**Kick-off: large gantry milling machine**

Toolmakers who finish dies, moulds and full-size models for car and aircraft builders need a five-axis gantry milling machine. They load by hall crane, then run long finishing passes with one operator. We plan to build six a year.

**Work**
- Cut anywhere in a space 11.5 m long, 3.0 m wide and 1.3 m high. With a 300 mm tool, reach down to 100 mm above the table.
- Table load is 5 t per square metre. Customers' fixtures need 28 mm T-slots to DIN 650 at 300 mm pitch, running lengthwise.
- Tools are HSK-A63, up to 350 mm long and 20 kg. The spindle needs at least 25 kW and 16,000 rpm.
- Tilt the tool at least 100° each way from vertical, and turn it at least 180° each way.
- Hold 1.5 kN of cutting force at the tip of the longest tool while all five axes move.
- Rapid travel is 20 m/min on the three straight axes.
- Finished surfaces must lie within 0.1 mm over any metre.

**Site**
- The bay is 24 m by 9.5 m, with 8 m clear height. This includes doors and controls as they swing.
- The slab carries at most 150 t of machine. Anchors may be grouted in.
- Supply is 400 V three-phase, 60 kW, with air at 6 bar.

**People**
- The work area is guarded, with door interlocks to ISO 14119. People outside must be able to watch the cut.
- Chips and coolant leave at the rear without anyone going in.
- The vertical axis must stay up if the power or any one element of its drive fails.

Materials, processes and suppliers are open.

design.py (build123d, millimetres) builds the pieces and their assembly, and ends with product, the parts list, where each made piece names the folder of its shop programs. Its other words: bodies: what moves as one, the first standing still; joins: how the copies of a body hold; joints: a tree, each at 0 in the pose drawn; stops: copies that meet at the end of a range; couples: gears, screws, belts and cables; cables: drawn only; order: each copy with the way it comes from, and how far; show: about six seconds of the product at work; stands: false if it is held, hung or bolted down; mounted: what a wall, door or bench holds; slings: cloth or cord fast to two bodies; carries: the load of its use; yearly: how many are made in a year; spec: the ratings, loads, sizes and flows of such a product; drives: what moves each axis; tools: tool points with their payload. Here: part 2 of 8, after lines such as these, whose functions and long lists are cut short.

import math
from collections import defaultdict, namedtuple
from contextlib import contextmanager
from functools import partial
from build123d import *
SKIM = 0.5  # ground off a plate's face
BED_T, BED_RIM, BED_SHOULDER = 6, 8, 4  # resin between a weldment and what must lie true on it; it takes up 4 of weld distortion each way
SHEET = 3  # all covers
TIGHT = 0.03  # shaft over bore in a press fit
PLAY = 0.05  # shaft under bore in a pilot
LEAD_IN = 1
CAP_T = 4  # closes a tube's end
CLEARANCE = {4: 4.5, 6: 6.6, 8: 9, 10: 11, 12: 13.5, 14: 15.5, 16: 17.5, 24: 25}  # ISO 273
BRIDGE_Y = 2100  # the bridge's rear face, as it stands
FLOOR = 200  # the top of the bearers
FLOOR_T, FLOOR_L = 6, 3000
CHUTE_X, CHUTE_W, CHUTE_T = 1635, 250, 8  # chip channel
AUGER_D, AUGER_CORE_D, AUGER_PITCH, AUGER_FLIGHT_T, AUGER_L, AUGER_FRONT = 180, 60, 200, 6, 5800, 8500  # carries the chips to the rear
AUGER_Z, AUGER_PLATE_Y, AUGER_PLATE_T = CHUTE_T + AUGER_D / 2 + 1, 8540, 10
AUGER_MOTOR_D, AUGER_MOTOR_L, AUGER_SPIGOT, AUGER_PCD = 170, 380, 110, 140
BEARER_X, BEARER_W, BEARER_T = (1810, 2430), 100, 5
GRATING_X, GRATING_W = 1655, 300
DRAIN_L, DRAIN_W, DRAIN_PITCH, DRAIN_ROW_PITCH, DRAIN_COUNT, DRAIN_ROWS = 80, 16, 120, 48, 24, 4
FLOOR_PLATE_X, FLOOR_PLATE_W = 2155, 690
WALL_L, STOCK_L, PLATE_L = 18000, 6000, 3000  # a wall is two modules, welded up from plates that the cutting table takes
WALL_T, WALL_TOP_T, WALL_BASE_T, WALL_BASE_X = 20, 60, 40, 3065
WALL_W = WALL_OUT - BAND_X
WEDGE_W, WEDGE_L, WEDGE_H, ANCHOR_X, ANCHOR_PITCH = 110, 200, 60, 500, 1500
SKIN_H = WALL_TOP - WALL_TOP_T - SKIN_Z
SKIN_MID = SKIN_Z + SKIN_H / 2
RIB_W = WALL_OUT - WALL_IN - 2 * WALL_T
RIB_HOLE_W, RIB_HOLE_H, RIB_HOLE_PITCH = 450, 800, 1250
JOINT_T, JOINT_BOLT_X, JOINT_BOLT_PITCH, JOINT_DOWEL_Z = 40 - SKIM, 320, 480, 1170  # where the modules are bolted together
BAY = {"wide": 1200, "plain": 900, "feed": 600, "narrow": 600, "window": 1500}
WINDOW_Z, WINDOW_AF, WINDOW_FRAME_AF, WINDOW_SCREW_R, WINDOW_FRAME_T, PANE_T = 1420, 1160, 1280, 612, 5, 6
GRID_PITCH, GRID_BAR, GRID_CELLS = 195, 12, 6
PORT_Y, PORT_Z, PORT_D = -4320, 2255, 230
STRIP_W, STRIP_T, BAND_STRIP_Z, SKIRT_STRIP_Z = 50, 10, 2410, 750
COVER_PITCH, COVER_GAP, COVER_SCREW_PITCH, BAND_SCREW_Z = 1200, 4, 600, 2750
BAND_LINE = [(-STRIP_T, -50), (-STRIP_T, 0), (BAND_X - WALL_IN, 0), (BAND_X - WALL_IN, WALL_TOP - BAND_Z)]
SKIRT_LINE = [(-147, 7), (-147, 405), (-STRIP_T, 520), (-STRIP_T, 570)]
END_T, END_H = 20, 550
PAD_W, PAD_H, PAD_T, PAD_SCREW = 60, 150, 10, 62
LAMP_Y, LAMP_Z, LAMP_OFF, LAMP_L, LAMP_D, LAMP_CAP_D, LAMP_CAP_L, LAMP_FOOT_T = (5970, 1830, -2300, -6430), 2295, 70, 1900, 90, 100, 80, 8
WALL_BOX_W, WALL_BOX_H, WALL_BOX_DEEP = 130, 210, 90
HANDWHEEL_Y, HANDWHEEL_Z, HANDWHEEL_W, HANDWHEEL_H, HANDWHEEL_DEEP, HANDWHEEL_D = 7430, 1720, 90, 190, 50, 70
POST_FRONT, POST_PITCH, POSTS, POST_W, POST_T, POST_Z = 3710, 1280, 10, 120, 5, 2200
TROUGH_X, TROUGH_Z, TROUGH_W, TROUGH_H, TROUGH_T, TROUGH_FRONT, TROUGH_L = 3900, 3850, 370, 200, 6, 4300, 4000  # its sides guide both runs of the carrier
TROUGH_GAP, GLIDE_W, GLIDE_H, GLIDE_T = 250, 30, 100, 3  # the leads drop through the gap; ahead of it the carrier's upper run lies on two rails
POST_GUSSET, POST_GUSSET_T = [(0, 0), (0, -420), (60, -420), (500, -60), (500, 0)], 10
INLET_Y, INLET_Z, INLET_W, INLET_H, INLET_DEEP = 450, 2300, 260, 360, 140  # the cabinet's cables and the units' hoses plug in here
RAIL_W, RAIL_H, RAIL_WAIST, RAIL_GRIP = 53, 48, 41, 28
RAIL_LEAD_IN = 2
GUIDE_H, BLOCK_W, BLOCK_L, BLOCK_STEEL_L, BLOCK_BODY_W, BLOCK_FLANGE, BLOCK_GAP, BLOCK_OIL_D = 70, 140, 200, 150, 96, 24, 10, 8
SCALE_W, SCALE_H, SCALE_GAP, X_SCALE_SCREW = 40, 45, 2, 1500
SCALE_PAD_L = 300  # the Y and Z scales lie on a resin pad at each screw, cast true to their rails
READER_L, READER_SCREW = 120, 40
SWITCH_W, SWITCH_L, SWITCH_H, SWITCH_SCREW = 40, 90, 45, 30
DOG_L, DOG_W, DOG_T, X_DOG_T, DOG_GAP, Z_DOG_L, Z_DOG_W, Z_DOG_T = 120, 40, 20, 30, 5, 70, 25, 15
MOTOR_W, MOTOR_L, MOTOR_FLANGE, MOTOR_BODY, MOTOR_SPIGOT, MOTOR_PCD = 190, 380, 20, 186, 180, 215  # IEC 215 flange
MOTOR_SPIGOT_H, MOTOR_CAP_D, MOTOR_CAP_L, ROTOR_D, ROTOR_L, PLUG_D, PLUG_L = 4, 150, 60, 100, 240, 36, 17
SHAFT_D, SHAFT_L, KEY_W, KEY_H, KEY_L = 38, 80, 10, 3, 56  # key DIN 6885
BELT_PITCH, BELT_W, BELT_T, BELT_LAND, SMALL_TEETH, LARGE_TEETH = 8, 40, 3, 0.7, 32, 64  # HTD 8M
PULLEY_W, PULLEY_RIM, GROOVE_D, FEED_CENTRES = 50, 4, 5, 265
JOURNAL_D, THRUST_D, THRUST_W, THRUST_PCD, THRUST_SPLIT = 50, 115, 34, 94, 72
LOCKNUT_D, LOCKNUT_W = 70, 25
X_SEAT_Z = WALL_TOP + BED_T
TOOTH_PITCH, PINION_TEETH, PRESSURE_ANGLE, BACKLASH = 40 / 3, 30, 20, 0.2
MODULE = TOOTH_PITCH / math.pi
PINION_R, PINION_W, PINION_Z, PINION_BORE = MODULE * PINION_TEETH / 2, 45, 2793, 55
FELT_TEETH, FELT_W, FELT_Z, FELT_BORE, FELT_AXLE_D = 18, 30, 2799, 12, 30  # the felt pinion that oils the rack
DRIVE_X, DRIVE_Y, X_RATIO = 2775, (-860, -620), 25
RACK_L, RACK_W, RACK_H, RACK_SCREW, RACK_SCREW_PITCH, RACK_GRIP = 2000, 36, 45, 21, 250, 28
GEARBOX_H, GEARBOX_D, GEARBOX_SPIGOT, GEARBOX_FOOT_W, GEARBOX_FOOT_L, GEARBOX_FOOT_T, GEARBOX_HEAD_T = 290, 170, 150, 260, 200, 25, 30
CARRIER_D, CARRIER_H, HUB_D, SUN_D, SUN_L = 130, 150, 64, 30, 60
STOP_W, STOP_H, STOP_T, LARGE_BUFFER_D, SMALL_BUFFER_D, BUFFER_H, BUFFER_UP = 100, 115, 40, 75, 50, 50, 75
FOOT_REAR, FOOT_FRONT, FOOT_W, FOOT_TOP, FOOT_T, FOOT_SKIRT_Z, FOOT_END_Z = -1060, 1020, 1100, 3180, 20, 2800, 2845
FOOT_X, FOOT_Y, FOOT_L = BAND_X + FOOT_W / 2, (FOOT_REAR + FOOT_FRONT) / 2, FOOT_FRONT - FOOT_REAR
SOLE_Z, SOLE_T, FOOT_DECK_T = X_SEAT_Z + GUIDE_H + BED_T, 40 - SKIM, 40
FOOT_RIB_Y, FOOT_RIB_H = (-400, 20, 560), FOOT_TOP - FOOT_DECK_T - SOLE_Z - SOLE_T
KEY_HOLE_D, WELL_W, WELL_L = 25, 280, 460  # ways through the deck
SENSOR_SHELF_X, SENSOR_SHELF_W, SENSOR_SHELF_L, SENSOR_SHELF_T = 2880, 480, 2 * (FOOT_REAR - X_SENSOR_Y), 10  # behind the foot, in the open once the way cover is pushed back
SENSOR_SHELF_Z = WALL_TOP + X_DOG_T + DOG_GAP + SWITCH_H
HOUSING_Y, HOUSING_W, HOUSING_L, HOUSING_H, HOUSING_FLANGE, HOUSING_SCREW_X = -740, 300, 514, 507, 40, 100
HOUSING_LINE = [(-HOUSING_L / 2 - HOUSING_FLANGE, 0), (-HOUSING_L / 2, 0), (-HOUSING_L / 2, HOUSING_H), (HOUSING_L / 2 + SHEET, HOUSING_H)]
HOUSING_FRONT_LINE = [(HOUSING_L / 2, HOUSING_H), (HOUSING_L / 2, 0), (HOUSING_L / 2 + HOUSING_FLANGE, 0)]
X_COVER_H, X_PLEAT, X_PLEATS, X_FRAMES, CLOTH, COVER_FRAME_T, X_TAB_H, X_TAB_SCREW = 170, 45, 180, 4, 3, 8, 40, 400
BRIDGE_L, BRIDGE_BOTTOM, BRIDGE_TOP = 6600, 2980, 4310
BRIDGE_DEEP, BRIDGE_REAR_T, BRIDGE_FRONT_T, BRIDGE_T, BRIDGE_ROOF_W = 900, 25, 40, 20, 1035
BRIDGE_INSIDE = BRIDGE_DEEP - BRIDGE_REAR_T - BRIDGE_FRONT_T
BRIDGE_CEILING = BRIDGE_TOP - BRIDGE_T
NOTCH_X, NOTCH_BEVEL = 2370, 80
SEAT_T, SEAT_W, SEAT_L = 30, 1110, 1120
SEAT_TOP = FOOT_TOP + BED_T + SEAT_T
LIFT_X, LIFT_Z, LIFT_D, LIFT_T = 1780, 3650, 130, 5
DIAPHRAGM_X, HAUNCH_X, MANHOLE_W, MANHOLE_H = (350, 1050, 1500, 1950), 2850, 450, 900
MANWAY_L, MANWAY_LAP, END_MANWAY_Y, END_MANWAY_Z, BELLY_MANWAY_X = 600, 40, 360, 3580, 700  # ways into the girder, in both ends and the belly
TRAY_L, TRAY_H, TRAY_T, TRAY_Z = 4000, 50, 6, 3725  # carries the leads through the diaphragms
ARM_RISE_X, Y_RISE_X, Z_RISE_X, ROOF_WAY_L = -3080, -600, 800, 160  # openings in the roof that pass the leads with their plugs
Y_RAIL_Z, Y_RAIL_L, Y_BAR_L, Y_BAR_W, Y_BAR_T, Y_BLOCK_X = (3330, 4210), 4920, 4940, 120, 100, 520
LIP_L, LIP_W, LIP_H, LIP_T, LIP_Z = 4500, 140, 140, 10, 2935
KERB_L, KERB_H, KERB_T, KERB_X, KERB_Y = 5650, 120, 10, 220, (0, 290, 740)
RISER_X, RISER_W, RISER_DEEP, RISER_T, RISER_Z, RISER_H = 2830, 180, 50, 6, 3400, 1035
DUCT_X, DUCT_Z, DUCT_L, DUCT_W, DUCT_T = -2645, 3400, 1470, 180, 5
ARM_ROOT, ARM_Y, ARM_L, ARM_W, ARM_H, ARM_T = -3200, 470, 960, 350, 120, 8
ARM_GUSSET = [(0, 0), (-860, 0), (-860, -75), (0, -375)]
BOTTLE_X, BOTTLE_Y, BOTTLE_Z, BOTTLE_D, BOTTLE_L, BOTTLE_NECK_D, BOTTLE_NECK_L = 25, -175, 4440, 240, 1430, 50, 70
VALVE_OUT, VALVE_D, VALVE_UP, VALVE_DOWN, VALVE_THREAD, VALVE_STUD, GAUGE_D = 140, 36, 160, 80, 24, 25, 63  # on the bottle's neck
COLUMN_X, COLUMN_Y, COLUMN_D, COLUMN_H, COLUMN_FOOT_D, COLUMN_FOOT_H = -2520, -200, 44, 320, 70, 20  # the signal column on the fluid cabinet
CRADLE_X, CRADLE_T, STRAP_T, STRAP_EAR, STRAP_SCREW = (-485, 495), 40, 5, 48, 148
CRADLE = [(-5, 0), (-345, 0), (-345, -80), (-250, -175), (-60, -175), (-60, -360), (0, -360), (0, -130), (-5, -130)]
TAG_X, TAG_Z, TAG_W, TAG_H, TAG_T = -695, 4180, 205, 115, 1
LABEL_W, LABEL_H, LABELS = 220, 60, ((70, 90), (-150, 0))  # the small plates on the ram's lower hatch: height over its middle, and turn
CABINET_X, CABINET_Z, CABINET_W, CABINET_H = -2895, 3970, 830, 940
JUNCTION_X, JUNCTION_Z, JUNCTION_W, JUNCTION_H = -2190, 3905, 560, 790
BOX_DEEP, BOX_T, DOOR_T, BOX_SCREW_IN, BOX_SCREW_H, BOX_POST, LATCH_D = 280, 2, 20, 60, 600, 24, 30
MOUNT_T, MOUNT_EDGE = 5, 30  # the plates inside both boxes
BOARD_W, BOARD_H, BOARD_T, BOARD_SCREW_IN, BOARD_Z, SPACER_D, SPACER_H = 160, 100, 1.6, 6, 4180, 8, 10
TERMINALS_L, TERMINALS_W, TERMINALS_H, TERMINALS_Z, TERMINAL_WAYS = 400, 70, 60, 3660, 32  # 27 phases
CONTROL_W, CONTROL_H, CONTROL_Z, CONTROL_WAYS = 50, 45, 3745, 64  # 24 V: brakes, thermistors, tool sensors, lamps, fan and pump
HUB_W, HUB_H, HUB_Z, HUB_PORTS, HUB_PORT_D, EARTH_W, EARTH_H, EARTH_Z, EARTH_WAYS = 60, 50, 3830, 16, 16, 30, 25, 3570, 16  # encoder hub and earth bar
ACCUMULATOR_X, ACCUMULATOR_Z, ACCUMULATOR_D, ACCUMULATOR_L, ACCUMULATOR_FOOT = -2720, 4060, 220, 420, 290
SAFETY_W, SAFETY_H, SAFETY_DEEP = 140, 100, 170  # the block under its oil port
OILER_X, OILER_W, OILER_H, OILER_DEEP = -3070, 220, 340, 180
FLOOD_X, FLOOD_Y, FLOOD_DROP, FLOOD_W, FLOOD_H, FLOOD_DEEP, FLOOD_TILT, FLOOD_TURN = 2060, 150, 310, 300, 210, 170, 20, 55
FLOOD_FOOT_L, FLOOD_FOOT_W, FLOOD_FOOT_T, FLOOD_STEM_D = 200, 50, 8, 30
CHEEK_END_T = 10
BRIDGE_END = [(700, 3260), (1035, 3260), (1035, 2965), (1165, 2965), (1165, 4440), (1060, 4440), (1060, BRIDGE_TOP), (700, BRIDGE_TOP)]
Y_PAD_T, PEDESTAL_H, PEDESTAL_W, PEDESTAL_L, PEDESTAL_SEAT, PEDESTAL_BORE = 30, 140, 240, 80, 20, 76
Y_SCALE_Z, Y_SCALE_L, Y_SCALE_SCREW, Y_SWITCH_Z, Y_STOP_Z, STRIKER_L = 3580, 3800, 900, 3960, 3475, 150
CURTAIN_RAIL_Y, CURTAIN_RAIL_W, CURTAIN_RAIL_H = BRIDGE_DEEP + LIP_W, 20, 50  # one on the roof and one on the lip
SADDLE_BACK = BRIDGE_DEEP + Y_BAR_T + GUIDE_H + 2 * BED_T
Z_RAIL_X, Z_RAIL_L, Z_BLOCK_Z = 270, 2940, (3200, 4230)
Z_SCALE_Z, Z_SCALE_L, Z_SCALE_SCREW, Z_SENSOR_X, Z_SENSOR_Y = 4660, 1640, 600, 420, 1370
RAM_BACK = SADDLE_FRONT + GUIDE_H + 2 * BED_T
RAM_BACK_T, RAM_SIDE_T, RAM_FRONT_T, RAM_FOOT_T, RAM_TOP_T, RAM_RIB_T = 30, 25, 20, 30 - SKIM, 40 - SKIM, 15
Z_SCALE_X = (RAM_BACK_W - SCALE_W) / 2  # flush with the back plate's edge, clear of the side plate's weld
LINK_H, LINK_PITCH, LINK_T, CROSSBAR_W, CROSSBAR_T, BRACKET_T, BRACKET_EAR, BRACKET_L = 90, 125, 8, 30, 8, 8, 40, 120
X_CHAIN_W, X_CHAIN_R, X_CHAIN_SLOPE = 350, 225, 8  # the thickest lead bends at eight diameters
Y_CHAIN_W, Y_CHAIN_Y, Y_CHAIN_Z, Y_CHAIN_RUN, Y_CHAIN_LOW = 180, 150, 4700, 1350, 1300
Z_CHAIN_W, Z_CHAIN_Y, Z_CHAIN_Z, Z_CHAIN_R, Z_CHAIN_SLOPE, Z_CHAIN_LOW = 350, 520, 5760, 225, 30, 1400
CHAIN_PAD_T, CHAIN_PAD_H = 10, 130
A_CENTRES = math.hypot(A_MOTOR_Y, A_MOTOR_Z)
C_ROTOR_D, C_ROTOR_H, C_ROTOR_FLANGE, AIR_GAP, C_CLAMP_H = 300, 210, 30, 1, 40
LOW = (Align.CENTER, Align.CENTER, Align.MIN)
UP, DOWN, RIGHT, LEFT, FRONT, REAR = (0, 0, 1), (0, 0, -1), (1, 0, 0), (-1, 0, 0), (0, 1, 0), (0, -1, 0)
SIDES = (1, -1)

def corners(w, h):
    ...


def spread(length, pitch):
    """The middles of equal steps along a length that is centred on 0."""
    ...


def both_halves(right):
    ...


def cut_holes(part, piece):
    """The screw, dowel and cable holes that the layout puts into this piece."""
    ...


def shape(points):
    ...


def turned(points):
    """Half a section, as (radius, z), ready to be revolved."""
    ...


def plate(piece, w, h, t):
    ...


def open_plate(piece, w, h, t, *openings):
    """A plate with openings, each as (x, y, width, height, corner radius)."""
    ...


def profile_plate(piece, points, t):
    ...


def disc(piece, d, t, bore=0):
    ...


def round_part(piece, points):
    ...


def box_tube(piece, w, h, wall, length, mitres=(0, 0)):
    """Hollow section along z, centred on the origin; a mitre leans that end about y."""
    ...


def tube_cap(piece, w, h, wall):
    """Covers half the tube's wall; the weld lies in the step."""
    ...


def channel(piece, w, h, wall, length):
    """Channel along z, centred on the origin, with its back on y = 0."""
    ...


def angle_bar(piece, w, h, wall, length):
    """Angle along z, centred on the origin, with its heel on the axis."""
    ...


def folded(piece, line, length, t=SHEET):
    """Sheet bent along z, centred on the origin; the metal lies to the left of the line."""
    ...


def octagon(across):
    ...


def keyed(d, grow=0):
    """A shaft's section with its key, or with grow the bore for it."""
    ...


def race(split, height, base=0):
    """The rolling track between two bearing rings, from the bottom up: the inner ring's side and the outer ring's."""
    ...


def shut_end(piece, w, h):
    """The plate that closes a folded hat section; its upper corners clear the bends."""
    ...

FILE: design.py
def make_chip_auger():
    """One length, along z from 0: a tube with a right-handed flight of half discs."""
    lean = math.degrees(math.asin(AUGER_PITCH / (2 * AUGER_D)))
    with BuildPart() as flight:
        with BuildSketch(Rot(lean, 0, 0)):
            Circle(AUGER_D / 2)
            split(bisect_by=Plane.YZ.offset(AUGER_FLIGHT_T / 2))
        extrude(amount=AUGER_FLIGHT_T / 2, both=True)
    with BuildPart() as auger:
        Cylinder(AUGER_CORE_D / 2, AUGER_L, align=LOW)
        add([Pos(0, 0, k * AUGER_PITCH / 2) * Rot(0, 0, 180 * k) * flight.part for k in range(1, 2 * AUGER_L // AUGER_PITCH)])
        extrude(keyed(SHAFT_D, PLAY), amount=AUGER_L, mode=Mode.SUBTRACT)
    return auger.part


def make_auger_plate():
    with BuildPart() as part:
        with BuildSketch():
            with Locations((0, CHUTE_T - AUGER_Z)):
                Rectangle(CHUTE_W - 2 * CHUTE_T, FLOOR - 2 * CHUTE_T, align=(Align.CENTER, Align.MIN))
            Circle(AUGER_SPIGOT / 2 + SKIM, mode=Mode.SUBTRACT)
        extrude(amount=AUGER_PLATE_T)
        cut_holes(part, "Auger plate")
    return part.part


def make_auger_motor_case():
    """The flange's face lies on z = 0 and the shaft points down."""
    r, bore = AUGER_MOTOR_D / 2, JOURNAL_D / 2 + PLAY
    outside = [(0, AUGER_MOTOR_L), (r - 10, AUGER_MOTOR_L), (r, AUGER_MOTOR_L - 10), (r, 0), *spigot(AUGER_SPIGOT, 0, -MOTOR_SPIGOT_H)]
    return round_part("Auger motor case", [*outside, (bore, -MOTOR_SPIGOT_H), *race(JOURNAL_D, SHAFT_L)[1], (bore, ROTOR_L + AIR_GAP), (0, ROTOR_L + AIR_GAP)])


def make_auger_motor_output():
    shoulder = AUGER_FRONT - AUGER_PLATE_Y - AUGER_PLATE_T
    with BuildPart() as output:
        revolve(turned([(0, shoulder), (JOURNAL_D / 2, shoulder), *race(JOURNAL_D, SHAFT_L)[0], (JOURNAL_D / 2, ROTOR_L), (0, ROTOR_L)]), Axis.Z)
        extrude(Plane.XY.offset(shoulder - SHAFT_L) * keyed(SHAFT_D + TIGHT), amount=SHAFT_L)
    return output.part


def make_floor_bearer():
    return box_tube("Floor bearer", BEARER_W, FLOOR, BEARER_T, STOCK_L)


def make_floor_grating():
    with BuildPart() as grating:
        with BuildSketch():
            Rectangle(GRATING_W, FLOOR_L)
            with GridLocations(DRAIN_ROW_PITCH, DRAIN_PITCH, DRAIN_ROWS, DRAIN_COUNT):
                SlotOverall(DRAIN_L, DRAIN_W, rotation=90, mode=Mode.SUBTRACT)
        extrude(amount=FLOOR_T)
    return grating.part


def make_floor_plate():
    return plate("Floor plate", FLOOR_PLATE_W, FLOOR_L, FLOOR_T)


# ================================================================ walls
def make_levelling_anchor():
    return plate("Levelling anchor", WEDGE_W, WEDGE_L, WEDGE_H)


def make_wall_base_plate():
    return plate("Wall base plate", WALL_W, PLATE_L, WALL_BASE_T)


def make_wall_top_plate():
    return plate("Wall top plate", WALL_W, PLATE_L, WALL_TOP_T)


def wall_rib(piece, t):
    with BuildPart() as rib:
        with BuildSketch():
            Rectangle(RIB_W, SKIN_H)
            with GridLocations(0, RIB_HOLE_PITCH, 1, 2):
                SlotOverall(RIB_HOLE_H, RIB_HOLE_W, rotation=90, mode=Mode.SUBTRACT)
        extrude(amount=t)
        cut_holes(rib, piece)
    return rib.part


def make_wall_rib():
    return wall_rib("Wall rib", WALL_T)


def make_wall_joint_plate():
    return wall_rib("Wall joint plate", JOINT_T)


def make_wall_end_rib():
    return plate("Wall end rib", RIB_W, SKIN_H, WALL_T)


def make_wall_wide_plate():
    return plate("Wall wide plate", BAY["wide"], SKIN_H, WALL_T)


def make_wall_plain_plate():
    return plate("Wall plain plate", BAY["plain"], SKIN_H, WALL_T)


def make_wall_feed_plate():
    return plate("Wall feed plate", BAY["feed"], SKIN_H, WALL_T)


def make_wall_narrow_plate():
    return plate("Wall narrow plate", BAY["narrow"], SKIN_H, WALL_T)


def window_plate(piece):
    with BuildPart() as skin:
        with BuildSketch():
            Rectangle(BAY["window"], SKIN_H)
            with Locations((0, WINDOW_Z - SKIN_MID)):
                add(shape(octagon(WINDOW_AF)), mode=Mode.SUBTRACT)
        extrude(amount=WALL_T)
        cut_holes(skin, piece)
    return skin.part


def make_wall_window_plate():
    return window_plate("Wall window plate")


def make_wall_open_plate():
    return window_plate("Wall open plate")


def make_wall_strip():
    return plate("Wall strip", PLATE_L, STRIP_W, STRIP_T)


def make_wall_pad():
    return plate("Wall pad", PAD_W, PAD_H, PAD_T)


def make_wall_port_cover():
    return disc("Wall port cover", PORT_D, PAD_T)


def make_wall_end_plate():
    return plate("Wall end plate", FOOT_W, END_H, END_T)


def make_band_cover():
    return folded("Band cover", BAND_LINE, COVER_PITCH - COVER_GAP)


def make_skirt_cover():
    return folded("Skirt cover", SKIRT_LINE, COVER_PITCH - COVER_GAP)


def make_window_grid():
    with BuildPart() as grid:
        with BuildSketch() as openings:
            with GridLocations(GRID_PITCH, GRID_PITCH, GRID_CELLS, GRID_CELLS):
                Rectangle(GRID_PITCH - GRID_BAR, GRID_PITCH - GRID_BAR)
            add(shape(octagon(WINDOW_AF)), mode=Mode.INTERSECT)
        cells = extrude(amount=SHEET, mode=Mode.PRIVATE)
        extrude(shape(octagon(WINDOW_FRAME_AF)), amount=SHEET, dir=UP)
        add(cells, mode=Mode.SUBTRACT)
        cut_holes(grid, "Window grid")
    return grid.part


def make_window_pane():
    return profile_plate("Window pane", octagon(WINDOW_FRAME_AF), PANE_T)


def make_window_frame():
    with BuildPart() as frame:
        with BuildSketch():
            add(shape(octagon(WINDOW_FRAME_AF)))
            add(shape(octagon(WINDOW_AF)), mode=Mode.SUBTRACT)
        extrude(amount=WINDOW_FRAME_T)
        cut_holes(frame, "Window frame")
    return frame.part


def make_window_blank():
    return profile_plate("Window blank", octagon(WINDOW_FRAME_AF), SHEET)


def make_trough_post():
    return box_tube("Trough post", POST_W, POST_W, POST_T, TROUGH_Z - POST_Z)


def make_trough_post_cap():
    return tube_cap("Trough post cap", POST_W, POST_W, POST_T)


def make_trough_gusset():
    return profile_plate("Trough gusset", POST_GUSSET, POST_GUSSET_T)


def make_carrier_trough():
    return channel("Carrier trough", TROUGH_W, TROUGH_H, TROUGH_T, TROUGH_L)


def make_glide_rail():
    return box_tube("Glide rail", GLIDE_W, GLIDE_H, GLIDE_T, TROUGH_L + TROUGH_GAP)


def make_lamp_tube():
    with BuildPart() as tube:
        Cylinder(LAMP_D / 2, LAMP_L - LAMP_CAP_L)
    return tube.part


def make_lamp_cap():
    with BuildPart() as cap:
        Box(PAD_W, PAD_H, LAMP_FOOT_T, align=LOW)
        Box(PAD_W, LAMP_D / 2, LAMP_OFF, align=LOW)
        with Locations((0, 0, LAMP_OFF)):
            Cylinder(LAMP_CAP_D / 2, LAMP_CAP_L, rotation=(0, 90, 0))
        cut_holes(cap, "Lamp cap")
    return cap.part


def case(piece, w, h, deep, radius=8):
    """A small bought box that is screwed down through its body."""
    with BuildPart() as box:
        with BuildSketch():
            RectangleRounded(w, h, radius)
        extrude(amount=deep)
        cut_holes(box, piece)
    return box.part


def make_lamp_junction_box():
    return case("Lamp junction box", WALL_BOX_W, WALL_BOX_H, WALL_BOX_DEEP)


def make_handwheel_unit():
    with BuildPart() as unit:
        add(case("Handwheel unit", HANDWHEEL_W, HANDWHEEL_H, HANDWHEEL_DEEP))
        Cylinder(HANDWHEEL_D / 2, 1.5 * HANDWHEEL_DEEP, align=LOW)
    return unit.part


def make_supply_connector_box():
    with BuildPart() as box:
        add(case("Supply connector box", INLET_W, INLET_H, INLET_DEEP))
        with BuildSketch(Plane.XZ.offset(INLET_H / 2)):
            with Locations((0, INLET_DEEP / 2)):
                with GridLocations(INLET_W / 3, 0, 3, 1):
                    RectangleRounded(1.5 * PLUG_D, 3 * PLUG_D, 6)
        extrude(amount=2 * PLUG_L)
    return box.part


# ================================================================ guideways and sensors
def rail_section(grow=0):
    top, waist = RAIL_W / 2 + grow, RAIL_WAIST / 2 + grow
    step = top - waist
    return shape(both_halves([(top, -grow), (top, RAIL_H / 3), (waist, RAIL_H / 3 + step), (waist, 2 * RAIL_H / 3 - step), (top, 2 * RAIL_H / 3), (top, RAIL_H + grow)]))


def rail(piece, length, lead_in=RAIL_LEAD_IN):
    with BuildPart() as part:
        extrude(Plane.YZ * rail_section(), amount=length / 2, both=True)
        ends = part.edges().group_by(Axis.X)
        chamfer(ends[0] + ends[-1], lead_in)
        cut_holes(part, piece)
    return part.part


def make_x_rail():
    return rail("X rail", STOCK_L, SKIM)  # its lengths butt


def make_y_rail():
    return rail("Y rail", Y_RAIL_L)


def make_z_rail():
    return rail("Z rail", Z_RAIL_L)


def block(piece):
    with BuildPart() as part:
        with Locations((0, 0, BLOCK_GAP)):
            Box(BLOCK_L, BLOCK_BODY_W, GUIDE_H - BLOCK_GAP - 4, align=LOW)  # with its wipers
        with Locations((0, 0, GUIDE_H - BLOCK_FLANGE)):
            Box(BLOCK_STEEL_L, BLOCK_W, BLOCK_FLANGE, align=LOW)
        extrude(Plane.YZ * rail_section(PLAY), amount=BLOCK_L, both=True, mode=Mode.SUBTRACT)
        cut_holes(part, piece)
    return part.part


def make_x_block():
    return block("X block")


BEDS = {  # length, width, and whether it has a shoulder to set the part against
    "X rail resin bed": (STOCK_L, RAIL_W, True), "Y rail resin bed": (Y_RAIL_L, RAIL_W, True), "Z rail resin bed": (Z_RAIL_L, RAIL_W, True),
    "Rack resin bed": (RACK_L, RACK_W, True), "Scale resin bed": (STOCK_L, SCALE_W, True), "Scale pad resin bed": (SCALE_PAD_L, SCALE_W, True),
    "Datum block resin bed": (BLOCK_STEEL_L, BLOCK_W, True), "Block resin bed": (BLOCK_STEEL_L, BLOCK_W, False),
    "Pedestal resin bed": (PEDESTAL_L, PEDESTAL_W, False), "Bridge resin bed": (FOOT_W - 2 * FOOT_T, SEAT_L - 2 * FOOT_T, False),
}

def make_resin_bed(piece):
    """Its true face lies on z = 0."""
    length, w, shoulder = BEDS[piece]
    with BuildPart() as bed:
        with BuildSketch(Plane.YZ):
            with Locations((0, -BED_T / 2)):
                Rectangle(w, BED_T)
            if shoulder:
                with Locations((-w / 2, -BED_T)):
                    Rectangle(BED_RIM, BED_T + BED_SHOULDER, align=(Align.MAX, Align.MIN))
        extrude(amount=length / 2, both=True)
        cut_holes(bed, piece)
    return bed.part


def make_y_block():
    return block("Y block")


def make_z_block():
    return block("Z block")


def make_x_scale():
    return plate("X scale", STOCK_L, SCALE_W, SCALE_H)


def make_y_scale():
    return plate("Y scale", Y_SCALE_L, SCALE_W, SCALE_H)


def make_z_scale():
    return plate("Z scale", Z_SCALE_L, SCALE_W, SCALE_H)


Y_READER_H = SADDLE_BACK - BRIDGE_DEEP - BED_T - SCALE_H - SCALE_GAP


def make_x_read_head():
    return case("X read head", READER_L, SCALE_W, SENSOR_SHELF_Z - X_SEAT_Z - SCALE_H - SCALE_GAP, 4)


def make_y_read_head():
    return case("Y read head", READER_L, SCALE_W, Y_READER_H, 4)


def make_z_read_head():
    reach = Z_SENSOR_X - Z_SCALE_X - SCALE_W / 2 - SCALE_GAP
    face = RAM_BACK + RAM_BACK_T + BED_T + SCALE_GAP - Z_SENSOR_Y
    with BuildPart() as head:
        with BuildSketch():
            with Locations((0, -SWITCH_L / 2)):
                Rectangle(SWITCH_W, SWITCH_L / 2 + face + SCALE_W, align=(Align.CENTER, Align.MIN))
            with Locations((0, face)):
                Rectangle(reach, SCALE_W, align=(Align.MAX, Align.MIN))
        extrude(amount=SWITCH_H)
        cut_holes(head, "Z read head")
    return head.part


def make_limit_switch():
    return case("Limit switch", SWITCH_L, SWITCH_W, SWITCH_H, 4)


def make_x_limit_switch():
    return case("X limit switch", SWITCH_L, SWITCH_W, SWITCH_H, 4)


def make_trip_dog():
    return plate("Trip dog", DOG_L, DOG_W, X_DOG_T)


def make_y_trip_dog():
    return plate("Y trip dog", DOG_L, SADDLE_BACK - BRIDGE_DEEP - SWITCH_H - DOG_GAP, DOG_T)


def make_z_trip_dog():
    return plate("Z trip dog", Z_DOG_L, Z_DOG_W, Z_DOG_T)


def make_oil_distributor():
    return case("Oil distributor", SWITCH_L, SWITCH_W, SWITCH_H, 2)


def make_foot_oil_distributor():
    return case("Foot oil distributor", SWITCH_L, SWITCH_W, SWITCH_H, 2)


def make_end_stop():
    return plate("End stop", STOP_W, STOP_H, STOP_T)


def make_y_striker():
    return plate("Y striker", STRIKER_L, STOP_W, STOP_T)


BUFFER_STUD = {"Large buffer": (12, 37), "Small buffer": (10, 28), "Door damper": (10, 28)}


def buffer(piece, d):
    thread, stud = BUFFER_STUD[piece]
    return round_part(piece, [(0, -stud), (thread / 2, -stud), (thread / 2, 0), (d / 2, 0), (d / 2, BUFFER_H - 4), (d / 2 - 4, BUFFER_H), (0, BUFFER_H)])


def make_large_buffer():
    return buffer("Large buffer", LARGE_BUFFER_D)


def make_small_buffer():
    return buffer("Small buffer", SMALL_BUFFER_D)


def make_door_damper():
    return buffer("Door damper", SMALL_BUFFER_D)


# ================================================================ feed motor, belts and screw bearings
def make_servomotor_case():
    """The flange's face lies on z = 0 and the shaft points down; brake and encoder are under the cap."""
    with BuildPart() as motor:
        with BuildSketch():
            RectangleRounded(MOTOR_W, MOTOR_W, 10)
        extrude(amount=MOTOR_FLANGE)
        extrude(shape(octagon(MOTOR_BODY)), amount=MOTOR_L - MOTOR_CAP_L, dir=UP)
        Cylinder(MOTOR_CAP_D / 2, MOTOR_L, align=LOW)
        Cylinder((MOTOR_SPIGOT - PLAY) / 2, 2 * MOTOR_SPIGOT_H)
        with BuildSketch(Plane.YZ.offset(MOTOR_CAP_D / 2 - PLUG_L)):
            with Locations((0, MOTOR_L - MOTOR_CAP_L / 2)):
                Circle(PLUG_D / 2)
        extrude(amount=2 * PLUG_L)
        with Locations((0, 0, 2 * MOTOR_FLANGE - AIR_GAP)):
            Cylinder(ROTOR_D / 2 + AIR_GAP, ROTOR_L + 2 * AIR_GAP, align=LOW, mode=Mode.SUBTRACT)
        Cylinder((SHAFT_D + 2) / 2 + PLAY, 2 * (MOTOR_L - MOTOR_CAP_L), mode=Mode.SUBTRACT)
        cut_holes(motor, "Servomotor case")
    return motor.part


def make_servomotor_rotor():
    with BuildPart() as rotor:
        with Locations((0, 0, -MOTOR_SPIGOT_H)):
            Cylinder((SHAFT_D + 2) / 2, MOTOR_L - MOTOR_CAP_L, align=LOW)
        with Locations((0, 0, 2 * MOTOR_FLANGE)):
            Cylinder(ROTOR_D / 2, ROTOR_L, align=LOW)
        with Locations((0, 0, -SHAFT_L)):
            Cylinder((SHAFT_D + TIGHT) / 2, SHAFT_L, align=LOW)
        extrude(Plane.XY.offset(-SHAFT_L) * keyed(SHAFT_D + TIGHT), amount=KEY_L)
    return rotor.part


def pulley_radius(teeth):
    return teeth * BELT_PITCH / (2 * math.pi) - BELT_LAND


def pulley(teeth, rim):
    r = pulley_radius(teeth)
    with BuildPart() as wheel:
        with BuildSketch():
            Circle(r)
            with PolarLocations(r - 1, teeth):
                Circle(GROOVE_D / 2, mode=Mode.SUBTRACT)
        extrude(amount=PULLEY_W)
        if rim:
            with Locations((0, 0, 0), (0, 0, PULLEY_W - rim)):
                Cylinder(r + rim, rim, align=LOW)
        extrude(keyed(SHAFT_D, PLAY), amount=PULLEY_W, mode=Mode.SUBTRACT)
    return wheel.part


def make_small_pulley():
    return pulley(SMALL_TEETH, PULLEY_RIM)


def make_large_pulley():
    return pulley(LARGE_TEETH, 0)


def make_tilt_pulley():
    """It has no rims, so that the belt slips over it."""
    return pulley(SMALL_TEETH, 0)


def belt(teeth, centres):
    """Round a small pulley at the origin and one of so many teeth on the x axis; its own teeth are left off."""
    near, far = pulley_radius(SMALL_TEETH), pulley_radius(teeth)
    lean = math.asin((far - near) / centres)
    with BuildPart() as band:
        for grow, mode in ((BELT_T, Mode.ADD), (0, Mode.SUBTRACT)):
            a, b = ((x - (r + grow) * math.sin(lean), (r + grow) * math.cos(lean)) for x, r in ((0, near), (centres, far)))
            with BuildSketch(Plane.XY.offset((PULLEY_W - BELT_W) / 2)):
                with BuildLine():
                    Line(a, b)
                    ThreePointArc(b, (centres + far + grow, 0), (b[0], -b[1]))
                    Line((b[0], -b[1]), (a[0], -a[1]))
                    ThreePointArc((a[0], -a[1]), (-near - grow, 0), a)
                make_face()
            extrude(amount=BELT_W, dir=UP, mode=mode)
    return band.part


def make_feed_belt():
    return belt(LARGE_TEETH, FEED_CENTRES)


def make_tilt_belt():
    return belt(SMALL_TEETH, A_CENTRES)


def inner_ring(piece, bore, split, height, drop=0):
    track = race(split, height)[0]
    top = height - bool(drop)
    return round_part(piece, [(bore / 2 + LEAD_IN, -drop), (split / 2, -drop), *track, (split / 2, top), (bore / 2, top), (bore / 2, LEAD_IN - drop)])


def outer_ring(piece, d, split, height):
    track = race(split, height)[1]
    return round_part(piece, [(d / 2 - LEAD_IN, 0), (split / 2 + PLAY, 0), *track, (split / 2 + PLAY, height), (d / 2, height), (d / 2, LEAD_IN)])


def make_screw_bearing_inner_ring():
    return inner_ring("Screw bearing inner ring", JOURNAL_D, THRUST_SPLIT, THRUST_W)


def make_screw_bearing_outer_ring():
    return outer_ring("Screw bearing outer ring", THRUST_D, THRUST_SPLIT, THRUST_W)


def make_screw_locknut():
    with BuildPart() as nut:
        with BuildSketch():
            Circle(LOCKNUT_D / 2)
            Circle(JOURNAL_D / 2, mode=Mode.SUBTRACT)
            with PolarLocations(LOCKNUT_D / 2, 4):
                Rectangle(5, 6, mode=Mode.SUBTRACT)
        extrude(amount=LOCKNUT_W)
    return nut.part


# ================================================================ X drive and feet
def make_rack():
    """Along x, with its pitch line on y = 0 and its teeth toward +y."""
    lean = math.tan(math.radians(PRESSURE_ANGLE))
    half = TOOTH_PITCH / 4 - BACKLASH / 2
    tip, root = half - MODULE * lean, half + 1.25 * MODULE * lean
    teeth = [(x + dx, y) for x in spread(RACK_L, TOOTH_PITCH) for dx, y in ((-root, -1.25 * MODULE), (-tip, MODULE), (tip, MODULE), (root, -1.25 * MODULE))]
    ends = [(RACK_L / 2, -1.25 * MODULE), (RACK_L / 2, -RACK_W), (-RACK_L / 2, -RACK_W), (-RACK_L / 2, -1.25 * MODULE)]
    return profile_plate("Rack", teeth + ends, RACK_H)


def gear(teeth):
    """An involute spur gear's outline, with a tooth on +x."""
    pitch_r = MODULE * teeth / 2
    base = pitch_r * math.cos(math.radians(PRESSURE_ANGLE))

    def involute(r):
        angle = math.acos(min(base / r, 1))
        return math.tan(angle) - angle

    half = (TOOTH_PITCH / 4 - BACKLASH / 2) / pitch_r + involute(pitch_r)
    radii = [pitch_r + k * MODULE for k in (-1.25, -0.8, -0.4, 0, 0.5, 1)]
    flank = [(r, half - involute(r)) for r in radii]
    tooth = [(r, -a) for r, a in flank] + flank[::-1]
    return shape([(r * math.cos(a + turn), r * math.sin(a + turn)) for turn in (2 * math.pi * k / teeth for k in range(teeth)) for r, a in tooth])


def make_pinion():
    with BuildPart() as pinion:
        extrude(gear(PINION_TEETH), amount=PINION_W, dir=UP)
        extrude(keyed(PINION_BORE, PLAY), amount=PINION_W, mode=Mode.SUBTRACT)
    return pinion.part


def make_felt_pinion():
    with BuildPart() as pinion:
        extrude(gear(FELT_TEETH), amount=FELT_W, dir=UP)
        Cylinder(FELT_BORE / 2 + PLAY, 2 * FELT_W, mode=Mode.SUBTRACT)
    return pinion.part


def make_felt_pinion_axle():
    """The pinion's underside is z = 0; the oil reaches it through the axle."""
    r, pin, top = FELT_AXLE_D / 2, FELT_BORE / 2, SENSOR_SHELF_Z - FELT_Z
    return round_part("Felt pinion axle", [(0, -CAP_T), (r, -CAP_T), (r, -PLAY), (pin, -PLAY), (pin, FELT_W + PLAY), (r, FELT_W + PLAY), (r, top), (0, top)])


def make_gearbox_case():
    """Stands on z = 0 with its spigot down; the motor goes on top."""
    with BuildPart() as box:
        Box(GEARBOX_FOOT_W, GEARBOX_FOOT_L, GEARBOX_FOOT_T, align=LOW)
        Cylinder(GEARBOX_D / 2, GEARBOX_H, align=LOW)
        Cylinder((GEARBOX_SPIGOT - PLAY) / 2, 2 * GEARBOX_FOOT_T)
        with Locations((0, 0, GEARBOX_H - GEARBOX_HEAD_T)):
            Box(MOTOR_W, MOTOR_W, GEARBOX_HEAD_T, align=LOW)
        with Locations((0, 0, GEARBOX_H)):
            Cylinder(MOTOR_SPIGOT / 2, 2 * (MOTOR_SPIGOT_H + 1), mode=Mode.SUBTRACT)
        Cylinder(HUB_D / 2 + PLAY, 2 * GEARBOX_H, mode=Mode.SUBTRACT)
        with Locations((0, 0, GEARBOX_FOOT_T - AIR_GAP)):
            Cylinder(CARRIER_D / 2 + AIR_GAP, CARRIER_H + 2 * AIR_GAP, align=LOW, mode=Mode.SUBTRACT)
        cut_holes(box, "Gearbox case")
    return box.part


def make_gearbox_output():
    end = PINION_Z - SOLE_Z - SOLE_T
    with BuildPart() as output:
        extrude(Plane.XY.offset(end) * keyed(PINION_BORE + TIGHT), amount=PINION_W)
        with Locations((0, 0, end + PINION_W)):
            Cylinder(HUB_D / 2, GEARBOX_FOOT_T - end - PINION_W, align=LOW)
        with Locations((0, 0, GEARBOX_FOOT_T)):
            Cylinder(CARRIER_D / 2, CARRIER_H, align=LOW)
        with Locations((0, 0, GEARBOX_FOOT_T + CARRIER_H)):
            Cylinder(SUN_D / 2 + PLAY, 2 * (SUN_L + AIR_GAP), mode=Mode.SUBTRACT)
    return output.part


def make_gearbox_input():
    start = GEARBOX_FOOT_T + CARRIER_H + AIR_GAP
    with BuildPart() as hub:
        with Locations((0, 0, start)):
            Cylinder(HUB_D / 2, GEARBOX_H - 3 * MOTOR_SPIGOT_H - start, align=LOW)
        with Locations((0, 0, start - SUN_L)):
            Cylinder(SUN_D / 2, SUN_L, align=LOW)
        extrude(Plane.XY.offset(GEARBOX_H - SHAFT_L - 1) * keyed(SHAFT_D, PLAY), amount=SHAFT_L, mode=Mode.SUBTRACT)
    return hub.part


def foot_sole(piece, side):
    with BuildPart() as sole:
        with BuildSketch():
            Rectangle(FOOT_W - 2 * FOOT_T, FOOT_L - 2 * FOOT_T)
            with Locations(*((side * (DRIVE_X - FOOT_X), y - FOOT_Y) for y in DRIVE_Y)):
                Circle(GEARBOX_SPIGOT / 2, mode=Mode.SUBTRACT)
        extrude(amount=SOLE_T)
        cut_holes(sole, piece)
    return sole.part


def make_right_foot_sole():
    return foot_sole("Right foot sole", 1)


def make_left_foot_sole():
    return foot_sole("Left foot sole", -1)


def foot_deck(piece, side):
    with BuildPart() as deck:
        with BuildSketch():
            Rectangle(FOOT_W - 2 * FOOT_T, FOOT_L - 2 * FOOT_T)
            with Locations((side * (DRIVE_X - FOOT_X), HOUSING_Y - FOOT_Y)):
                RectangleRounded(WELL_W, WELL_L, 10, mode=Mode.SUBTRACT)
        extrude(amount=FOOT_DECK_T)
        cut_holes(deck, piece)
    return deck.part


def make_right_foot_deck():
    return foot_deck("Right foot deck", 1)


def make_left_foot_deck():
    return foot_deck("Left foot deck", -1)


def make_foot_side():
    return plate("Foot side", FOOT_L, FOOT_TOP - FOOT_SKIRT_Z, FOOT_T)


def make_foot_end():
    return plate("Foot end", FOOT_W - 2 * FOOT_T, FOOT_TOP - FOOT_END_Z, FOOT_T)


def make_sensor_shelf():
    return plate("Sensor shelf", SENSOR_SHELF_W, SENSOR_SHELF_L, SENSOR_SHELF_T)


def make_foot_rib():
    with BuildPart() as rib:
        with BuildSketch():
            Rectangle(FOOT_W - 2 * FOOT_T, FOOT_RIB_H)
            SlotOverall(FOOT_W / 3, FOOT_RIB_H / 2, mode=Mode.SUBTRACT)
        extrude(amount=FOOT_T)
    return rib.part


def make_motor_housing():
    return folded("Motor housing", HOUSING_LINE, HOUSING_W)


def make_motor_housing_front():
    return folded("Motor housing front", HOUSING_FRONT_LINE, HOUSING_W)


def make_motor_housing_side():
    return shut_end("Motor housing side", HOUSING_L, HOUSING_H)


def pleats(length, count, frames, depth):
    """Stations along a pleated cover, as (distance, how far it is drawn in); every so many pleats carry a frame."""
    step = (length - 2 * COVER_FRAME_T) / (2 * count)
    stations = []
    for k in range(2 * count + 1):
        at = COVER_FRAME_T + k * step
        framed = 0 < k < 2 * count and k % (2 * count // frames) == 0
        stations += [(at - step / 2, 0), (at + step / 2, 0)] if framed else [(at, depth * (k % 2))]
    return stations


def wall_way_cover(piece, length):
    """Runs along z from 0, and stands on y = 0."""
    def arch(z, drawn_in):
        w, h = FOOT_W / 2 - drawn_in, X_COVER_H - drawn_in
        return Wire.make_polygon([(x, y, z) for x, y in both_halves([(w, h), (w, 1), (w - CLOTH, 1), (w - CLOTH, h - CLOTH)])])

    opening = X_COVER_H - X_PLEAT
    frame = shape(both_halves([(FOOT_W / 2, X_COVER_H + X_TAB_H), (FOOT_W / 2, 1), (FOOT_W / 2 - X_PLEAT, 1), (FOOT_W / 2 - X_PLEAT, opening)]))
    with BuildPart() as ends:
        for z in (0, length - COVER_FRAME_T):
            extrude(Plane.XY.offset(z) * frame, amount=COVER_FRAME_T, dir=UP)
        cut_holes(ends, piece)
    cloth = Solid.make_loft([arch(*station) for station in pleats(length, X_PLEATS, X_FRAMES, X_PLEAT)], ruled=True)
    with BuildPart() as cover:
        add([cloth, *ends.solids()], clean=False)
    return cover.part


def make_pleated_way_cover_rear():
    return wall_way_cover("Pleated way cover rear", WALL_L / 2 + BRIDGE_Y + FOOT_REAR)


def make_pleated_way_cover_front():
    return wall_way_cover("Pleated way cover front", WALL_L / 2 - BRIDGE_Y - FOOT_FRONT)


# ================================================================ bridge
def bridge_end_plate(piece, t, top, lifting_hole):
    """From the seam with the middle plate out to the bridge's end, notched for the foot."""
    seam, end = PLATE_L / 2, BRIDGE_L / 2
    outline = [(seam, BRIDGE_BOTTOM), (NOTCH_X - NOTCH_BEVEL, BRIDGE_BOTTOM), (NOTCH_X, BRIDGE_BOTTOM + NOTCH_BEVEL), (NOTCH_X, SEAT_TOP), (end, SEAT_TOP), (end, top), (seam, top)]
    with BuildPart() as part:
        with BuildSketch():
            add(shape([(x - seam, z - BRIDGE_BOTTOM) for x, z in outline]))
            if lifting_hole:
                with Locations((LIFT_X - seam, LIFT_Z - BRIDGE_BOTTOM)):
                    Circle(LIFT_D / 2, mode=Mode.SUBTRACT)
        extrude(amount=t)
        cut_holes(part, piece)
    return part.part


def make_bridge_rear_middle():
    return plate("Bridge rear middle", PLATE_L, BRIDGE_TOP - BRIDGE_BOTTOM, BRIDGE_REAR_T)


def make_bridge_rear_right():
    return bridge_end_plate("Bridge rear right", BRIDGE_REAR_T, BRIDGE_TOP, True)


def make_bridge_rear_left():
    return bridge_end_plate("Bridge rear left", BRIDGE_REAR_T, BRIDGE_TOP, True)


def make_bridge_front_middle():
    return plate("Bridge front middle", PLATE_L, BRIDGE_CEILING - BRIDGE_BOTTOM, BRIDGE_FRONT_T)


def make_bridge_front_right():
    return bridge_end_plate("Bridge front right", BRIDGE_FRONT_T, BRIDGE_CEILING, False)


def make_bridge_front_left():
    return bridge_end_plate("Bridge front left", BRIDGE_FRONT_T, BRIDGE_CEILING, False)


def roof_plate(piece, middle, *ways):
    """Each way for a carrier's leads is given as (x, y, width) on the bridge."""
    openings = [(x - middle, y - BRIDGE_REAR_T - BRIDGE_ROOF_W / 2, ROOF_WAY_L, w, BRIDGE_T) for x, y, w in ways]
    return open_plate(piece, BRIDGE_L / 3, BRIDGE_ROOF_W, BRIDGE_T, *openings)


def make_bridge_roof_left():
    return roof_plate("Bridge roof left", -BRIDGE_L / 3, (ARM_RISE_X, ARM_Y, X_CHAIN_W))


def make_bridge_roof_middle():
    return roof_plate("Bridge roof middle", 0, (Y_RISE_X, Y_CHAIN_Y, Y_CHAIN_W), (Z_RISE_X, Z_CHAIN_Y, Z_CHAIN_W))


def make_bridge_roof_right():
    return roof_plate("Bridge roof right", BRIDGE_L / 3)


BEVEL_TIP = BRIDGE_T * math.cos(math.radians(45))
BELLY_L = NOTCH_X - NOTCH_BEVEL - BEVEL_TIP
KNEE_Z = BRIDGE_BOTTOM + NOTCH_BEVEL + BEVEL_TIP


def make_bridge_belly():
    return open_plate("Bridge belly", BELLY_L, BRIDGE_INSIDE, BRIDGE_T, (BELLY_MANWAY_X - BELLY_L / 2, 0, MANHOLE_W, MANWAY_L, MANHOLE_W / 3))


def make_bridge_bevel():
    return plate("Bridge bevel", math.hypot(NOTCH_BEVEL, NOTCH_BEVEL), BRIDGE_INSIDE, BRIDGE_T)


def diaphragm(bottom):
    with BuildPart() as part:
        with BuildSketch():
            Rectangle(BRIDGE_INSIDE, BRIDGE_CEILING - bottom)
            SlotOverall(MANHOLE_H, MANHOLE_W, rotation=90, mode=Mode.SUBTRACT)
        extrude(amount=BRIDGE_T)
    return part.part


def make_bridge_diaphragm():
    return diaphragm(BRIDGE_BOTTOM + BRIDGE_T)


def make_bridge_knee_diaphragm():
    return diaphragm(KNEE_Z)


def make_bridge_haunch_diaphragm():
    return diaphragm(SEAT_TOP)


def make_bridge_end_plate():
    middle = END_MANWAY_Y - BRIDGE_REAR_T - BRIDGE_INSIDE / 2, END_MANWAY_Z - (BRIDGE_CEILING + SEAT_TOP) / 2
    return open_plate("Bridge end plate", BRIDGE_INSIDE, BRIDGE_CEILING - SEAT_TOP, BRIDGE_T, (*middle, MANHOLE_W, MANWAY_L, MANHOLE_W / 3))


def make_manway_cover():
    return case("Manway cover", MANHOLE_W + 2 * MANWAY_LAP, MANWAY_L + 2 * MANWAY_LAP, SHEET)


def make_cable_tray():
    return channel("Cable tray", MANHOLE_W, TRAY_H, TRAY_T, TRAY_L)


def make_bridge_seat():
    return plate("Bridge seat", SEAT_W, SEAT_L, SEAT_T)


def make_lifting_tube():
    return disc("Lifting tube", LIFT_D + 2 * LIFT_T, BRIDGE_INSIDE, LIFT_D)


def make_rail_bar():
    return plate("Rail bar", Y_BAR_L, Y_BAR_W, Y_BAR_T)


def make_bridge_lip():
    return angle_bar("Bridge lip", LIP_W, LIP_H, LIP_T, LIP_L)


def make_upper_curtain_rail():
    return plate("Upper curtain rail", BRIDGE_L / 2, CURTAIN_RAIL_H, CURTAIN_RAIL_W)


def make_lower_curtain_rail():
    return plate("Lower curtain rail", BRIDGE_L / 2, CURTAIN_RAIL_H, CURTAIN_RAIL_W)


def make_carrier_kerb():
    return plate("Carrier kerb", KERB_L, KERB_H, KERB_T)


def make_carrier_pad():
    return plate("Carrier pad", BRACKET_L, Z_CHAIN_W + 2 * BRACKET_EAR, CHAIN_PAD_T)


def make_small_carrier_pad():
    return plate("Small carrier pad", BRACKET_L, Y_CHAIN_W + 2 * BRACKET_EAR, CHAIN_PAD_T)


def make_cable_riser():
    return channel("Cable riser", RISER_W, RISER_DEEP, RISER_T, RISER_H)


def make_cable_duct():
    return box_tube("Cable duct", DUCT_W, DUCT_W, DUCT_T, DUCT_L)


def make_cable_duct_cap():
    return tube_cap("Cable duct cap", DUCT_W, DUCT_W, DUCT_T)


def make_carrier_arm():
    return box_tube("Carrier arm", ARM_W, ARM_H, ARM_T, ARM_L)


def make_carrier_arm_cap():
    return tube_cap("Carrier arm cap", ARM_W, ARM_H, ARM_T)


def make_carrier_arm_gusset():
    return profile_plate("Carrier arm gusset", ARM_GUSSET, BRIDGE_T)


def make_bottle_cradle():
    with BuildPart() as cradle:
        with BuildSketch():
            add(shape(CRADLE))
            with Locations((BOTTLE_Y, 0)):
                Circle(BOTTLE_D / 2, mode=Mode.SUBTRACT)
        extrude(amount=CRADLE_T, dir=UP)
        cut_holes(cradle, "Bottle cradle")
    return cradle.part


def pressure_vessel(d, length):
    with BuildPart() as vessel:
        with BuildSketch(Plane.XZ):
            SlotOverall(length, d, rotation=90)
            split(bisect_by=Plane.YZ)
        revolve(axis=Axis.Z)
        Cylinder(BOTTLE_NECK_D / 2, length + 2 * BOTTLE_NECK_L)
    return vessel.part


def make_nitrogen_bottle():
    with BuildPart() as bottle:
        add(pressure_vessel(BOTTLE_D, BOTTLE_L))
        cut_holes(bottle, "Nitrogen bottle")
    return bottle.part


def make_charging_valve():
    """Its stud goes into the bottle below z = 0; the gauge stands toward +y and the outlet toward -y."""
    cross = Plane.XZ.shift_origin((0, 0, VALVE_OUT))
    with BuildPart() as valve:
        revolve(turned([(0, -VALVE_STUD), *spigot(VALVE_THREAD, 0, -VALVE_STUD)[::-1], (VALVE_D / 2, 0), (VALVE_D / 2, VALVE_OUT), (0, VALVE_OUT)]), Axis.Z)
        with Locations((0, 0, VALVE_OUT)):
            Box(BOTTLE_NECK_D, BOTTLE_NECK_D, BOTTLE_NECK_D)
        with BuildSketch(cross.offset(VALVE_DOWN)):
            Circle(VALVE_D / 3)
        extrude(amount=-VALVE_DOWN - VALVE_UP)
        with Locations((0, VALVE_UP, VALVE_OUT)):
            Cylinder(GAUGE_D / 2, VALVE_D, rotation=(0, 90, 0))
    return valve.part


def make_signal_column():
    r, foot = COLUMN_D / 2, COLUMN_FOOT_D / 2
    return round_part("Signal column", [(0, 0), (foot, 0), (foot, COLUMN_FOOT_H), (r, COLUMN_FOOT_H), (r, COLUMN_H - r / 2), (r / 2, COLUMN_H), (0, COLUMN_H)])


def make_bottle_strap():
    r = BOTTLE_D / 2
    with BuildPart() as strap:
        with BuildSketch():
            Circle(r + STRAP_T)
            Rectangle(2 * (r + STRAP_EAR), 2 * STRAP_T)
            Circle(r, mode=Mode.SUBTRACT)
            split(bisect_by=Plane.XZ, keep=Keep.BOTTOM)
        extrude(amount=CRADLE_T)
        cut_holes(strap, "Bottle strap")
    return strap.part

def make_rating_plate():
    return case("Rating plate", TAG_W, TAG_H, TAG_T)


def make_axis_plate():
    return case("Axis plate", LABEL_W, LABEL_H, TAG_T)


def box_posts(w, h):
    return corners(w - BOX_POST, h - BOX_POST)


def enclosure(piece, w, h):
    with BuildPart() as box:
        Box(w, h, BOX_DEEP, align=LOW)
        with Locations((0, 0, BOX_T)):
            Box(w - 2 * BOX_T, h - 2 * BOX_T, BOX_DEEP, align=LOW, mode=Mode.SUBTRACT)
        with Locations(*box_posts(w, h)):
            Box(BOX_POST, BOX_POST, BOX_DEEP, align=LOW)
        cut_holes(box, piece)
    return box.part


def enclosure_door(piece, w, h, latches):
    with BuildPart() as door:
        Box(w, h, DOOR_T, align=LOW)
        Box(w - 2 * BOX_T, h - 2 * BOX_T, DOOR_T - BOX_T, align=LOW, mode=Mode.SUBTRACT)
        with Locations(*box_posts(w, h)):
            Box(BOX_POST, BOX_POST, DOOR_T, align=LOW)
        if latches:
            with Locations(*((BOX_SCREW_IN - w / 2, s * h / 3, DOOR_T) for s in SIDES)):
                Cylinder(LATCH_D / 2, DOOR_T / 2, align=LOW)
        cut_holes(door, piece)
    return door.part


def make_junction_box():
    return enclosure("Junction box", JUNCTION_W, JUNCTION_H)


def make_junction_box_door():
    return enclosure_door("Junction box door", JUNCTION_W, JUNCTION_H, True)


def make_fluid_cabinet():
    return enclosure("Fluid cabinet", CABINET_W, CABINET_H)


def make_fluid_cabinet_door():
    return enclosure_door("Fluid cabinet door", CABINET_W, CABINET_H, False)


def make_junction_mounting_plate():
    return plate("Junction mounting plate", JUNCTION_W - 2 * MOUNT_EDGE, JUNCTION_H - 2 * MOUNT_EDGE, MOUNT_T)


def make_fluid_mounting_plate():
    return plate("Fluid mounting plate", CABINET_W - 2 * MOUNT_EDGE, CABINET_H - 2 * MOUNT_EDGE, 2 * MOUNT_T)


def make_sensor_board():
    return plate("Sensor board", BOARD_W, BOARD_H, BOARD_T)


def make_board_spacer():
    return disc("Board spacer", SPACER_D, SPACER_H, CLEARANCE[4])


def terminal_row(piece, ways, w, h):
    with BuildPart() as row:
        Box(TERMINALS_L + 2 * MOUNT_EDGE, TERMINALS_W / 2, LAMP_FOOT_T, align=LOW)  # top-hat rail, EN 60715
        with GridLocations(TERMINALS_L / ways, 0, ways, 1):
            Box(TERMINALS_L / ways - 1, w, h, align=LOW)
        cut_holes(row, piece)
    return row.part


def make_power_terminals():
    return terminal_row("Power terminals", TERMINAL_WAYS, TERMINALS_W, TERMINALS_H)


def make_control_terminals():
    return terminal_row("Control terminals", CONTROL_WAYS, CONTROL_W, CONTROL_H)


def make_earth_bar():
    return terminal_row("Earth bar", EARTH_WAYS, EARTH_W, EARTH_H)


def make_encoder_hub():
    with BuildPart() as hub:
        Box(TERMINALS_L + 2 * MOUNT_EDGE, HUB_W, LAMP_FOOT_T, align=LOW)
        Box(TERMINALS_L, HUB_W, HUB_H - LAMP_FOOT_T, align=LOW)
        with GridLocations(TERMINALS_L / HUB_PORTS, 0, HUB_PORTS, 1):
            Cylinder(HUB_PORT_D / 2, HUB_H, align=LOW)  # M12 sockets, IEC 61076-2-101
        cut_holes(hub, "Encoder hub")
    return hub.part


def make_balance_accumulator():
    with BuildPart() as accumulator:
        with Locations(Pos(0, 0, ACCUMULATOR_D / 2 + LAMP_FOOT_T / 2) * Rot(90, 0, 0)):
            add(pressure_vessel(ACCUMULATOR_D, ACCUMULATOR_L))
        with GridLocations(0, ACCUMULATOR_L / 2, 1, 2):
            Box(ACCUMULATOR_FOOT, PAD_W, LAMP_FOOT_T, align=LOW)
        cut_holes(accumulator, "Balance accumulator")
    return accumulator.part


def make_safety_block():
    return case("Safety block", SAFETY_W, SAFETY_H, SAFETY_DEEP, 4)


def make_way_oil_pump():
    with BuildPart() as pump:
        Box(OILER_W, OILER_H + 2 * MOUNT_EDGE, LAMP_FOOT_T, align=LOW)
        Box(OILER_W, OILER_H, OILER_DEEP, align=LOW)
        cut_holes(pump, "Way oil pump")
    return pump.part


def make_floodlight():
    """Hangs from z = 0 and shines along +x."""
    lamp = Plane(Pos(0, 0, -FLOOD_DROP) * Rot(0, 90 + FLOOD_TILT, 0))
    with BuildPart() as light:
        with BuildSketch(lamp.offset(FLOOD_DEEP / 2)):
            Rectangle(FLOOD_H, FLOOD_W)
        with BuildSketch(lamp.offset(-FLOOD_DEEP / 2)):
            Rectangle(0.6 * FLOOD_H, 0.7 * FLOOD_W)
        loft()
        with Locations((0, 0, -FLOOD_FOOT_T)):
            Box(FLOOD_FOOT_W, FLOOD_FOOT_L, FLOOD_FOOT_T, align=LOW)
        with BuildSketch():
            with GridLocations(0, FLOOD_FOOT_L / 2, 1, 2):
                Circle(FLOOD_STEM_D / 2)
        extrude(amount=-FLOOD_DROP)
        cut_holes(light, "Floodlight")
    return light.part


def make_curtain_end_plate():
    return profile_plate("Curtain end plate", [(y - BRIDGE_DEEP, z - BRIDGE_BOTTOM) for y, z in BRIDGE_END], CHEEK_END_T)
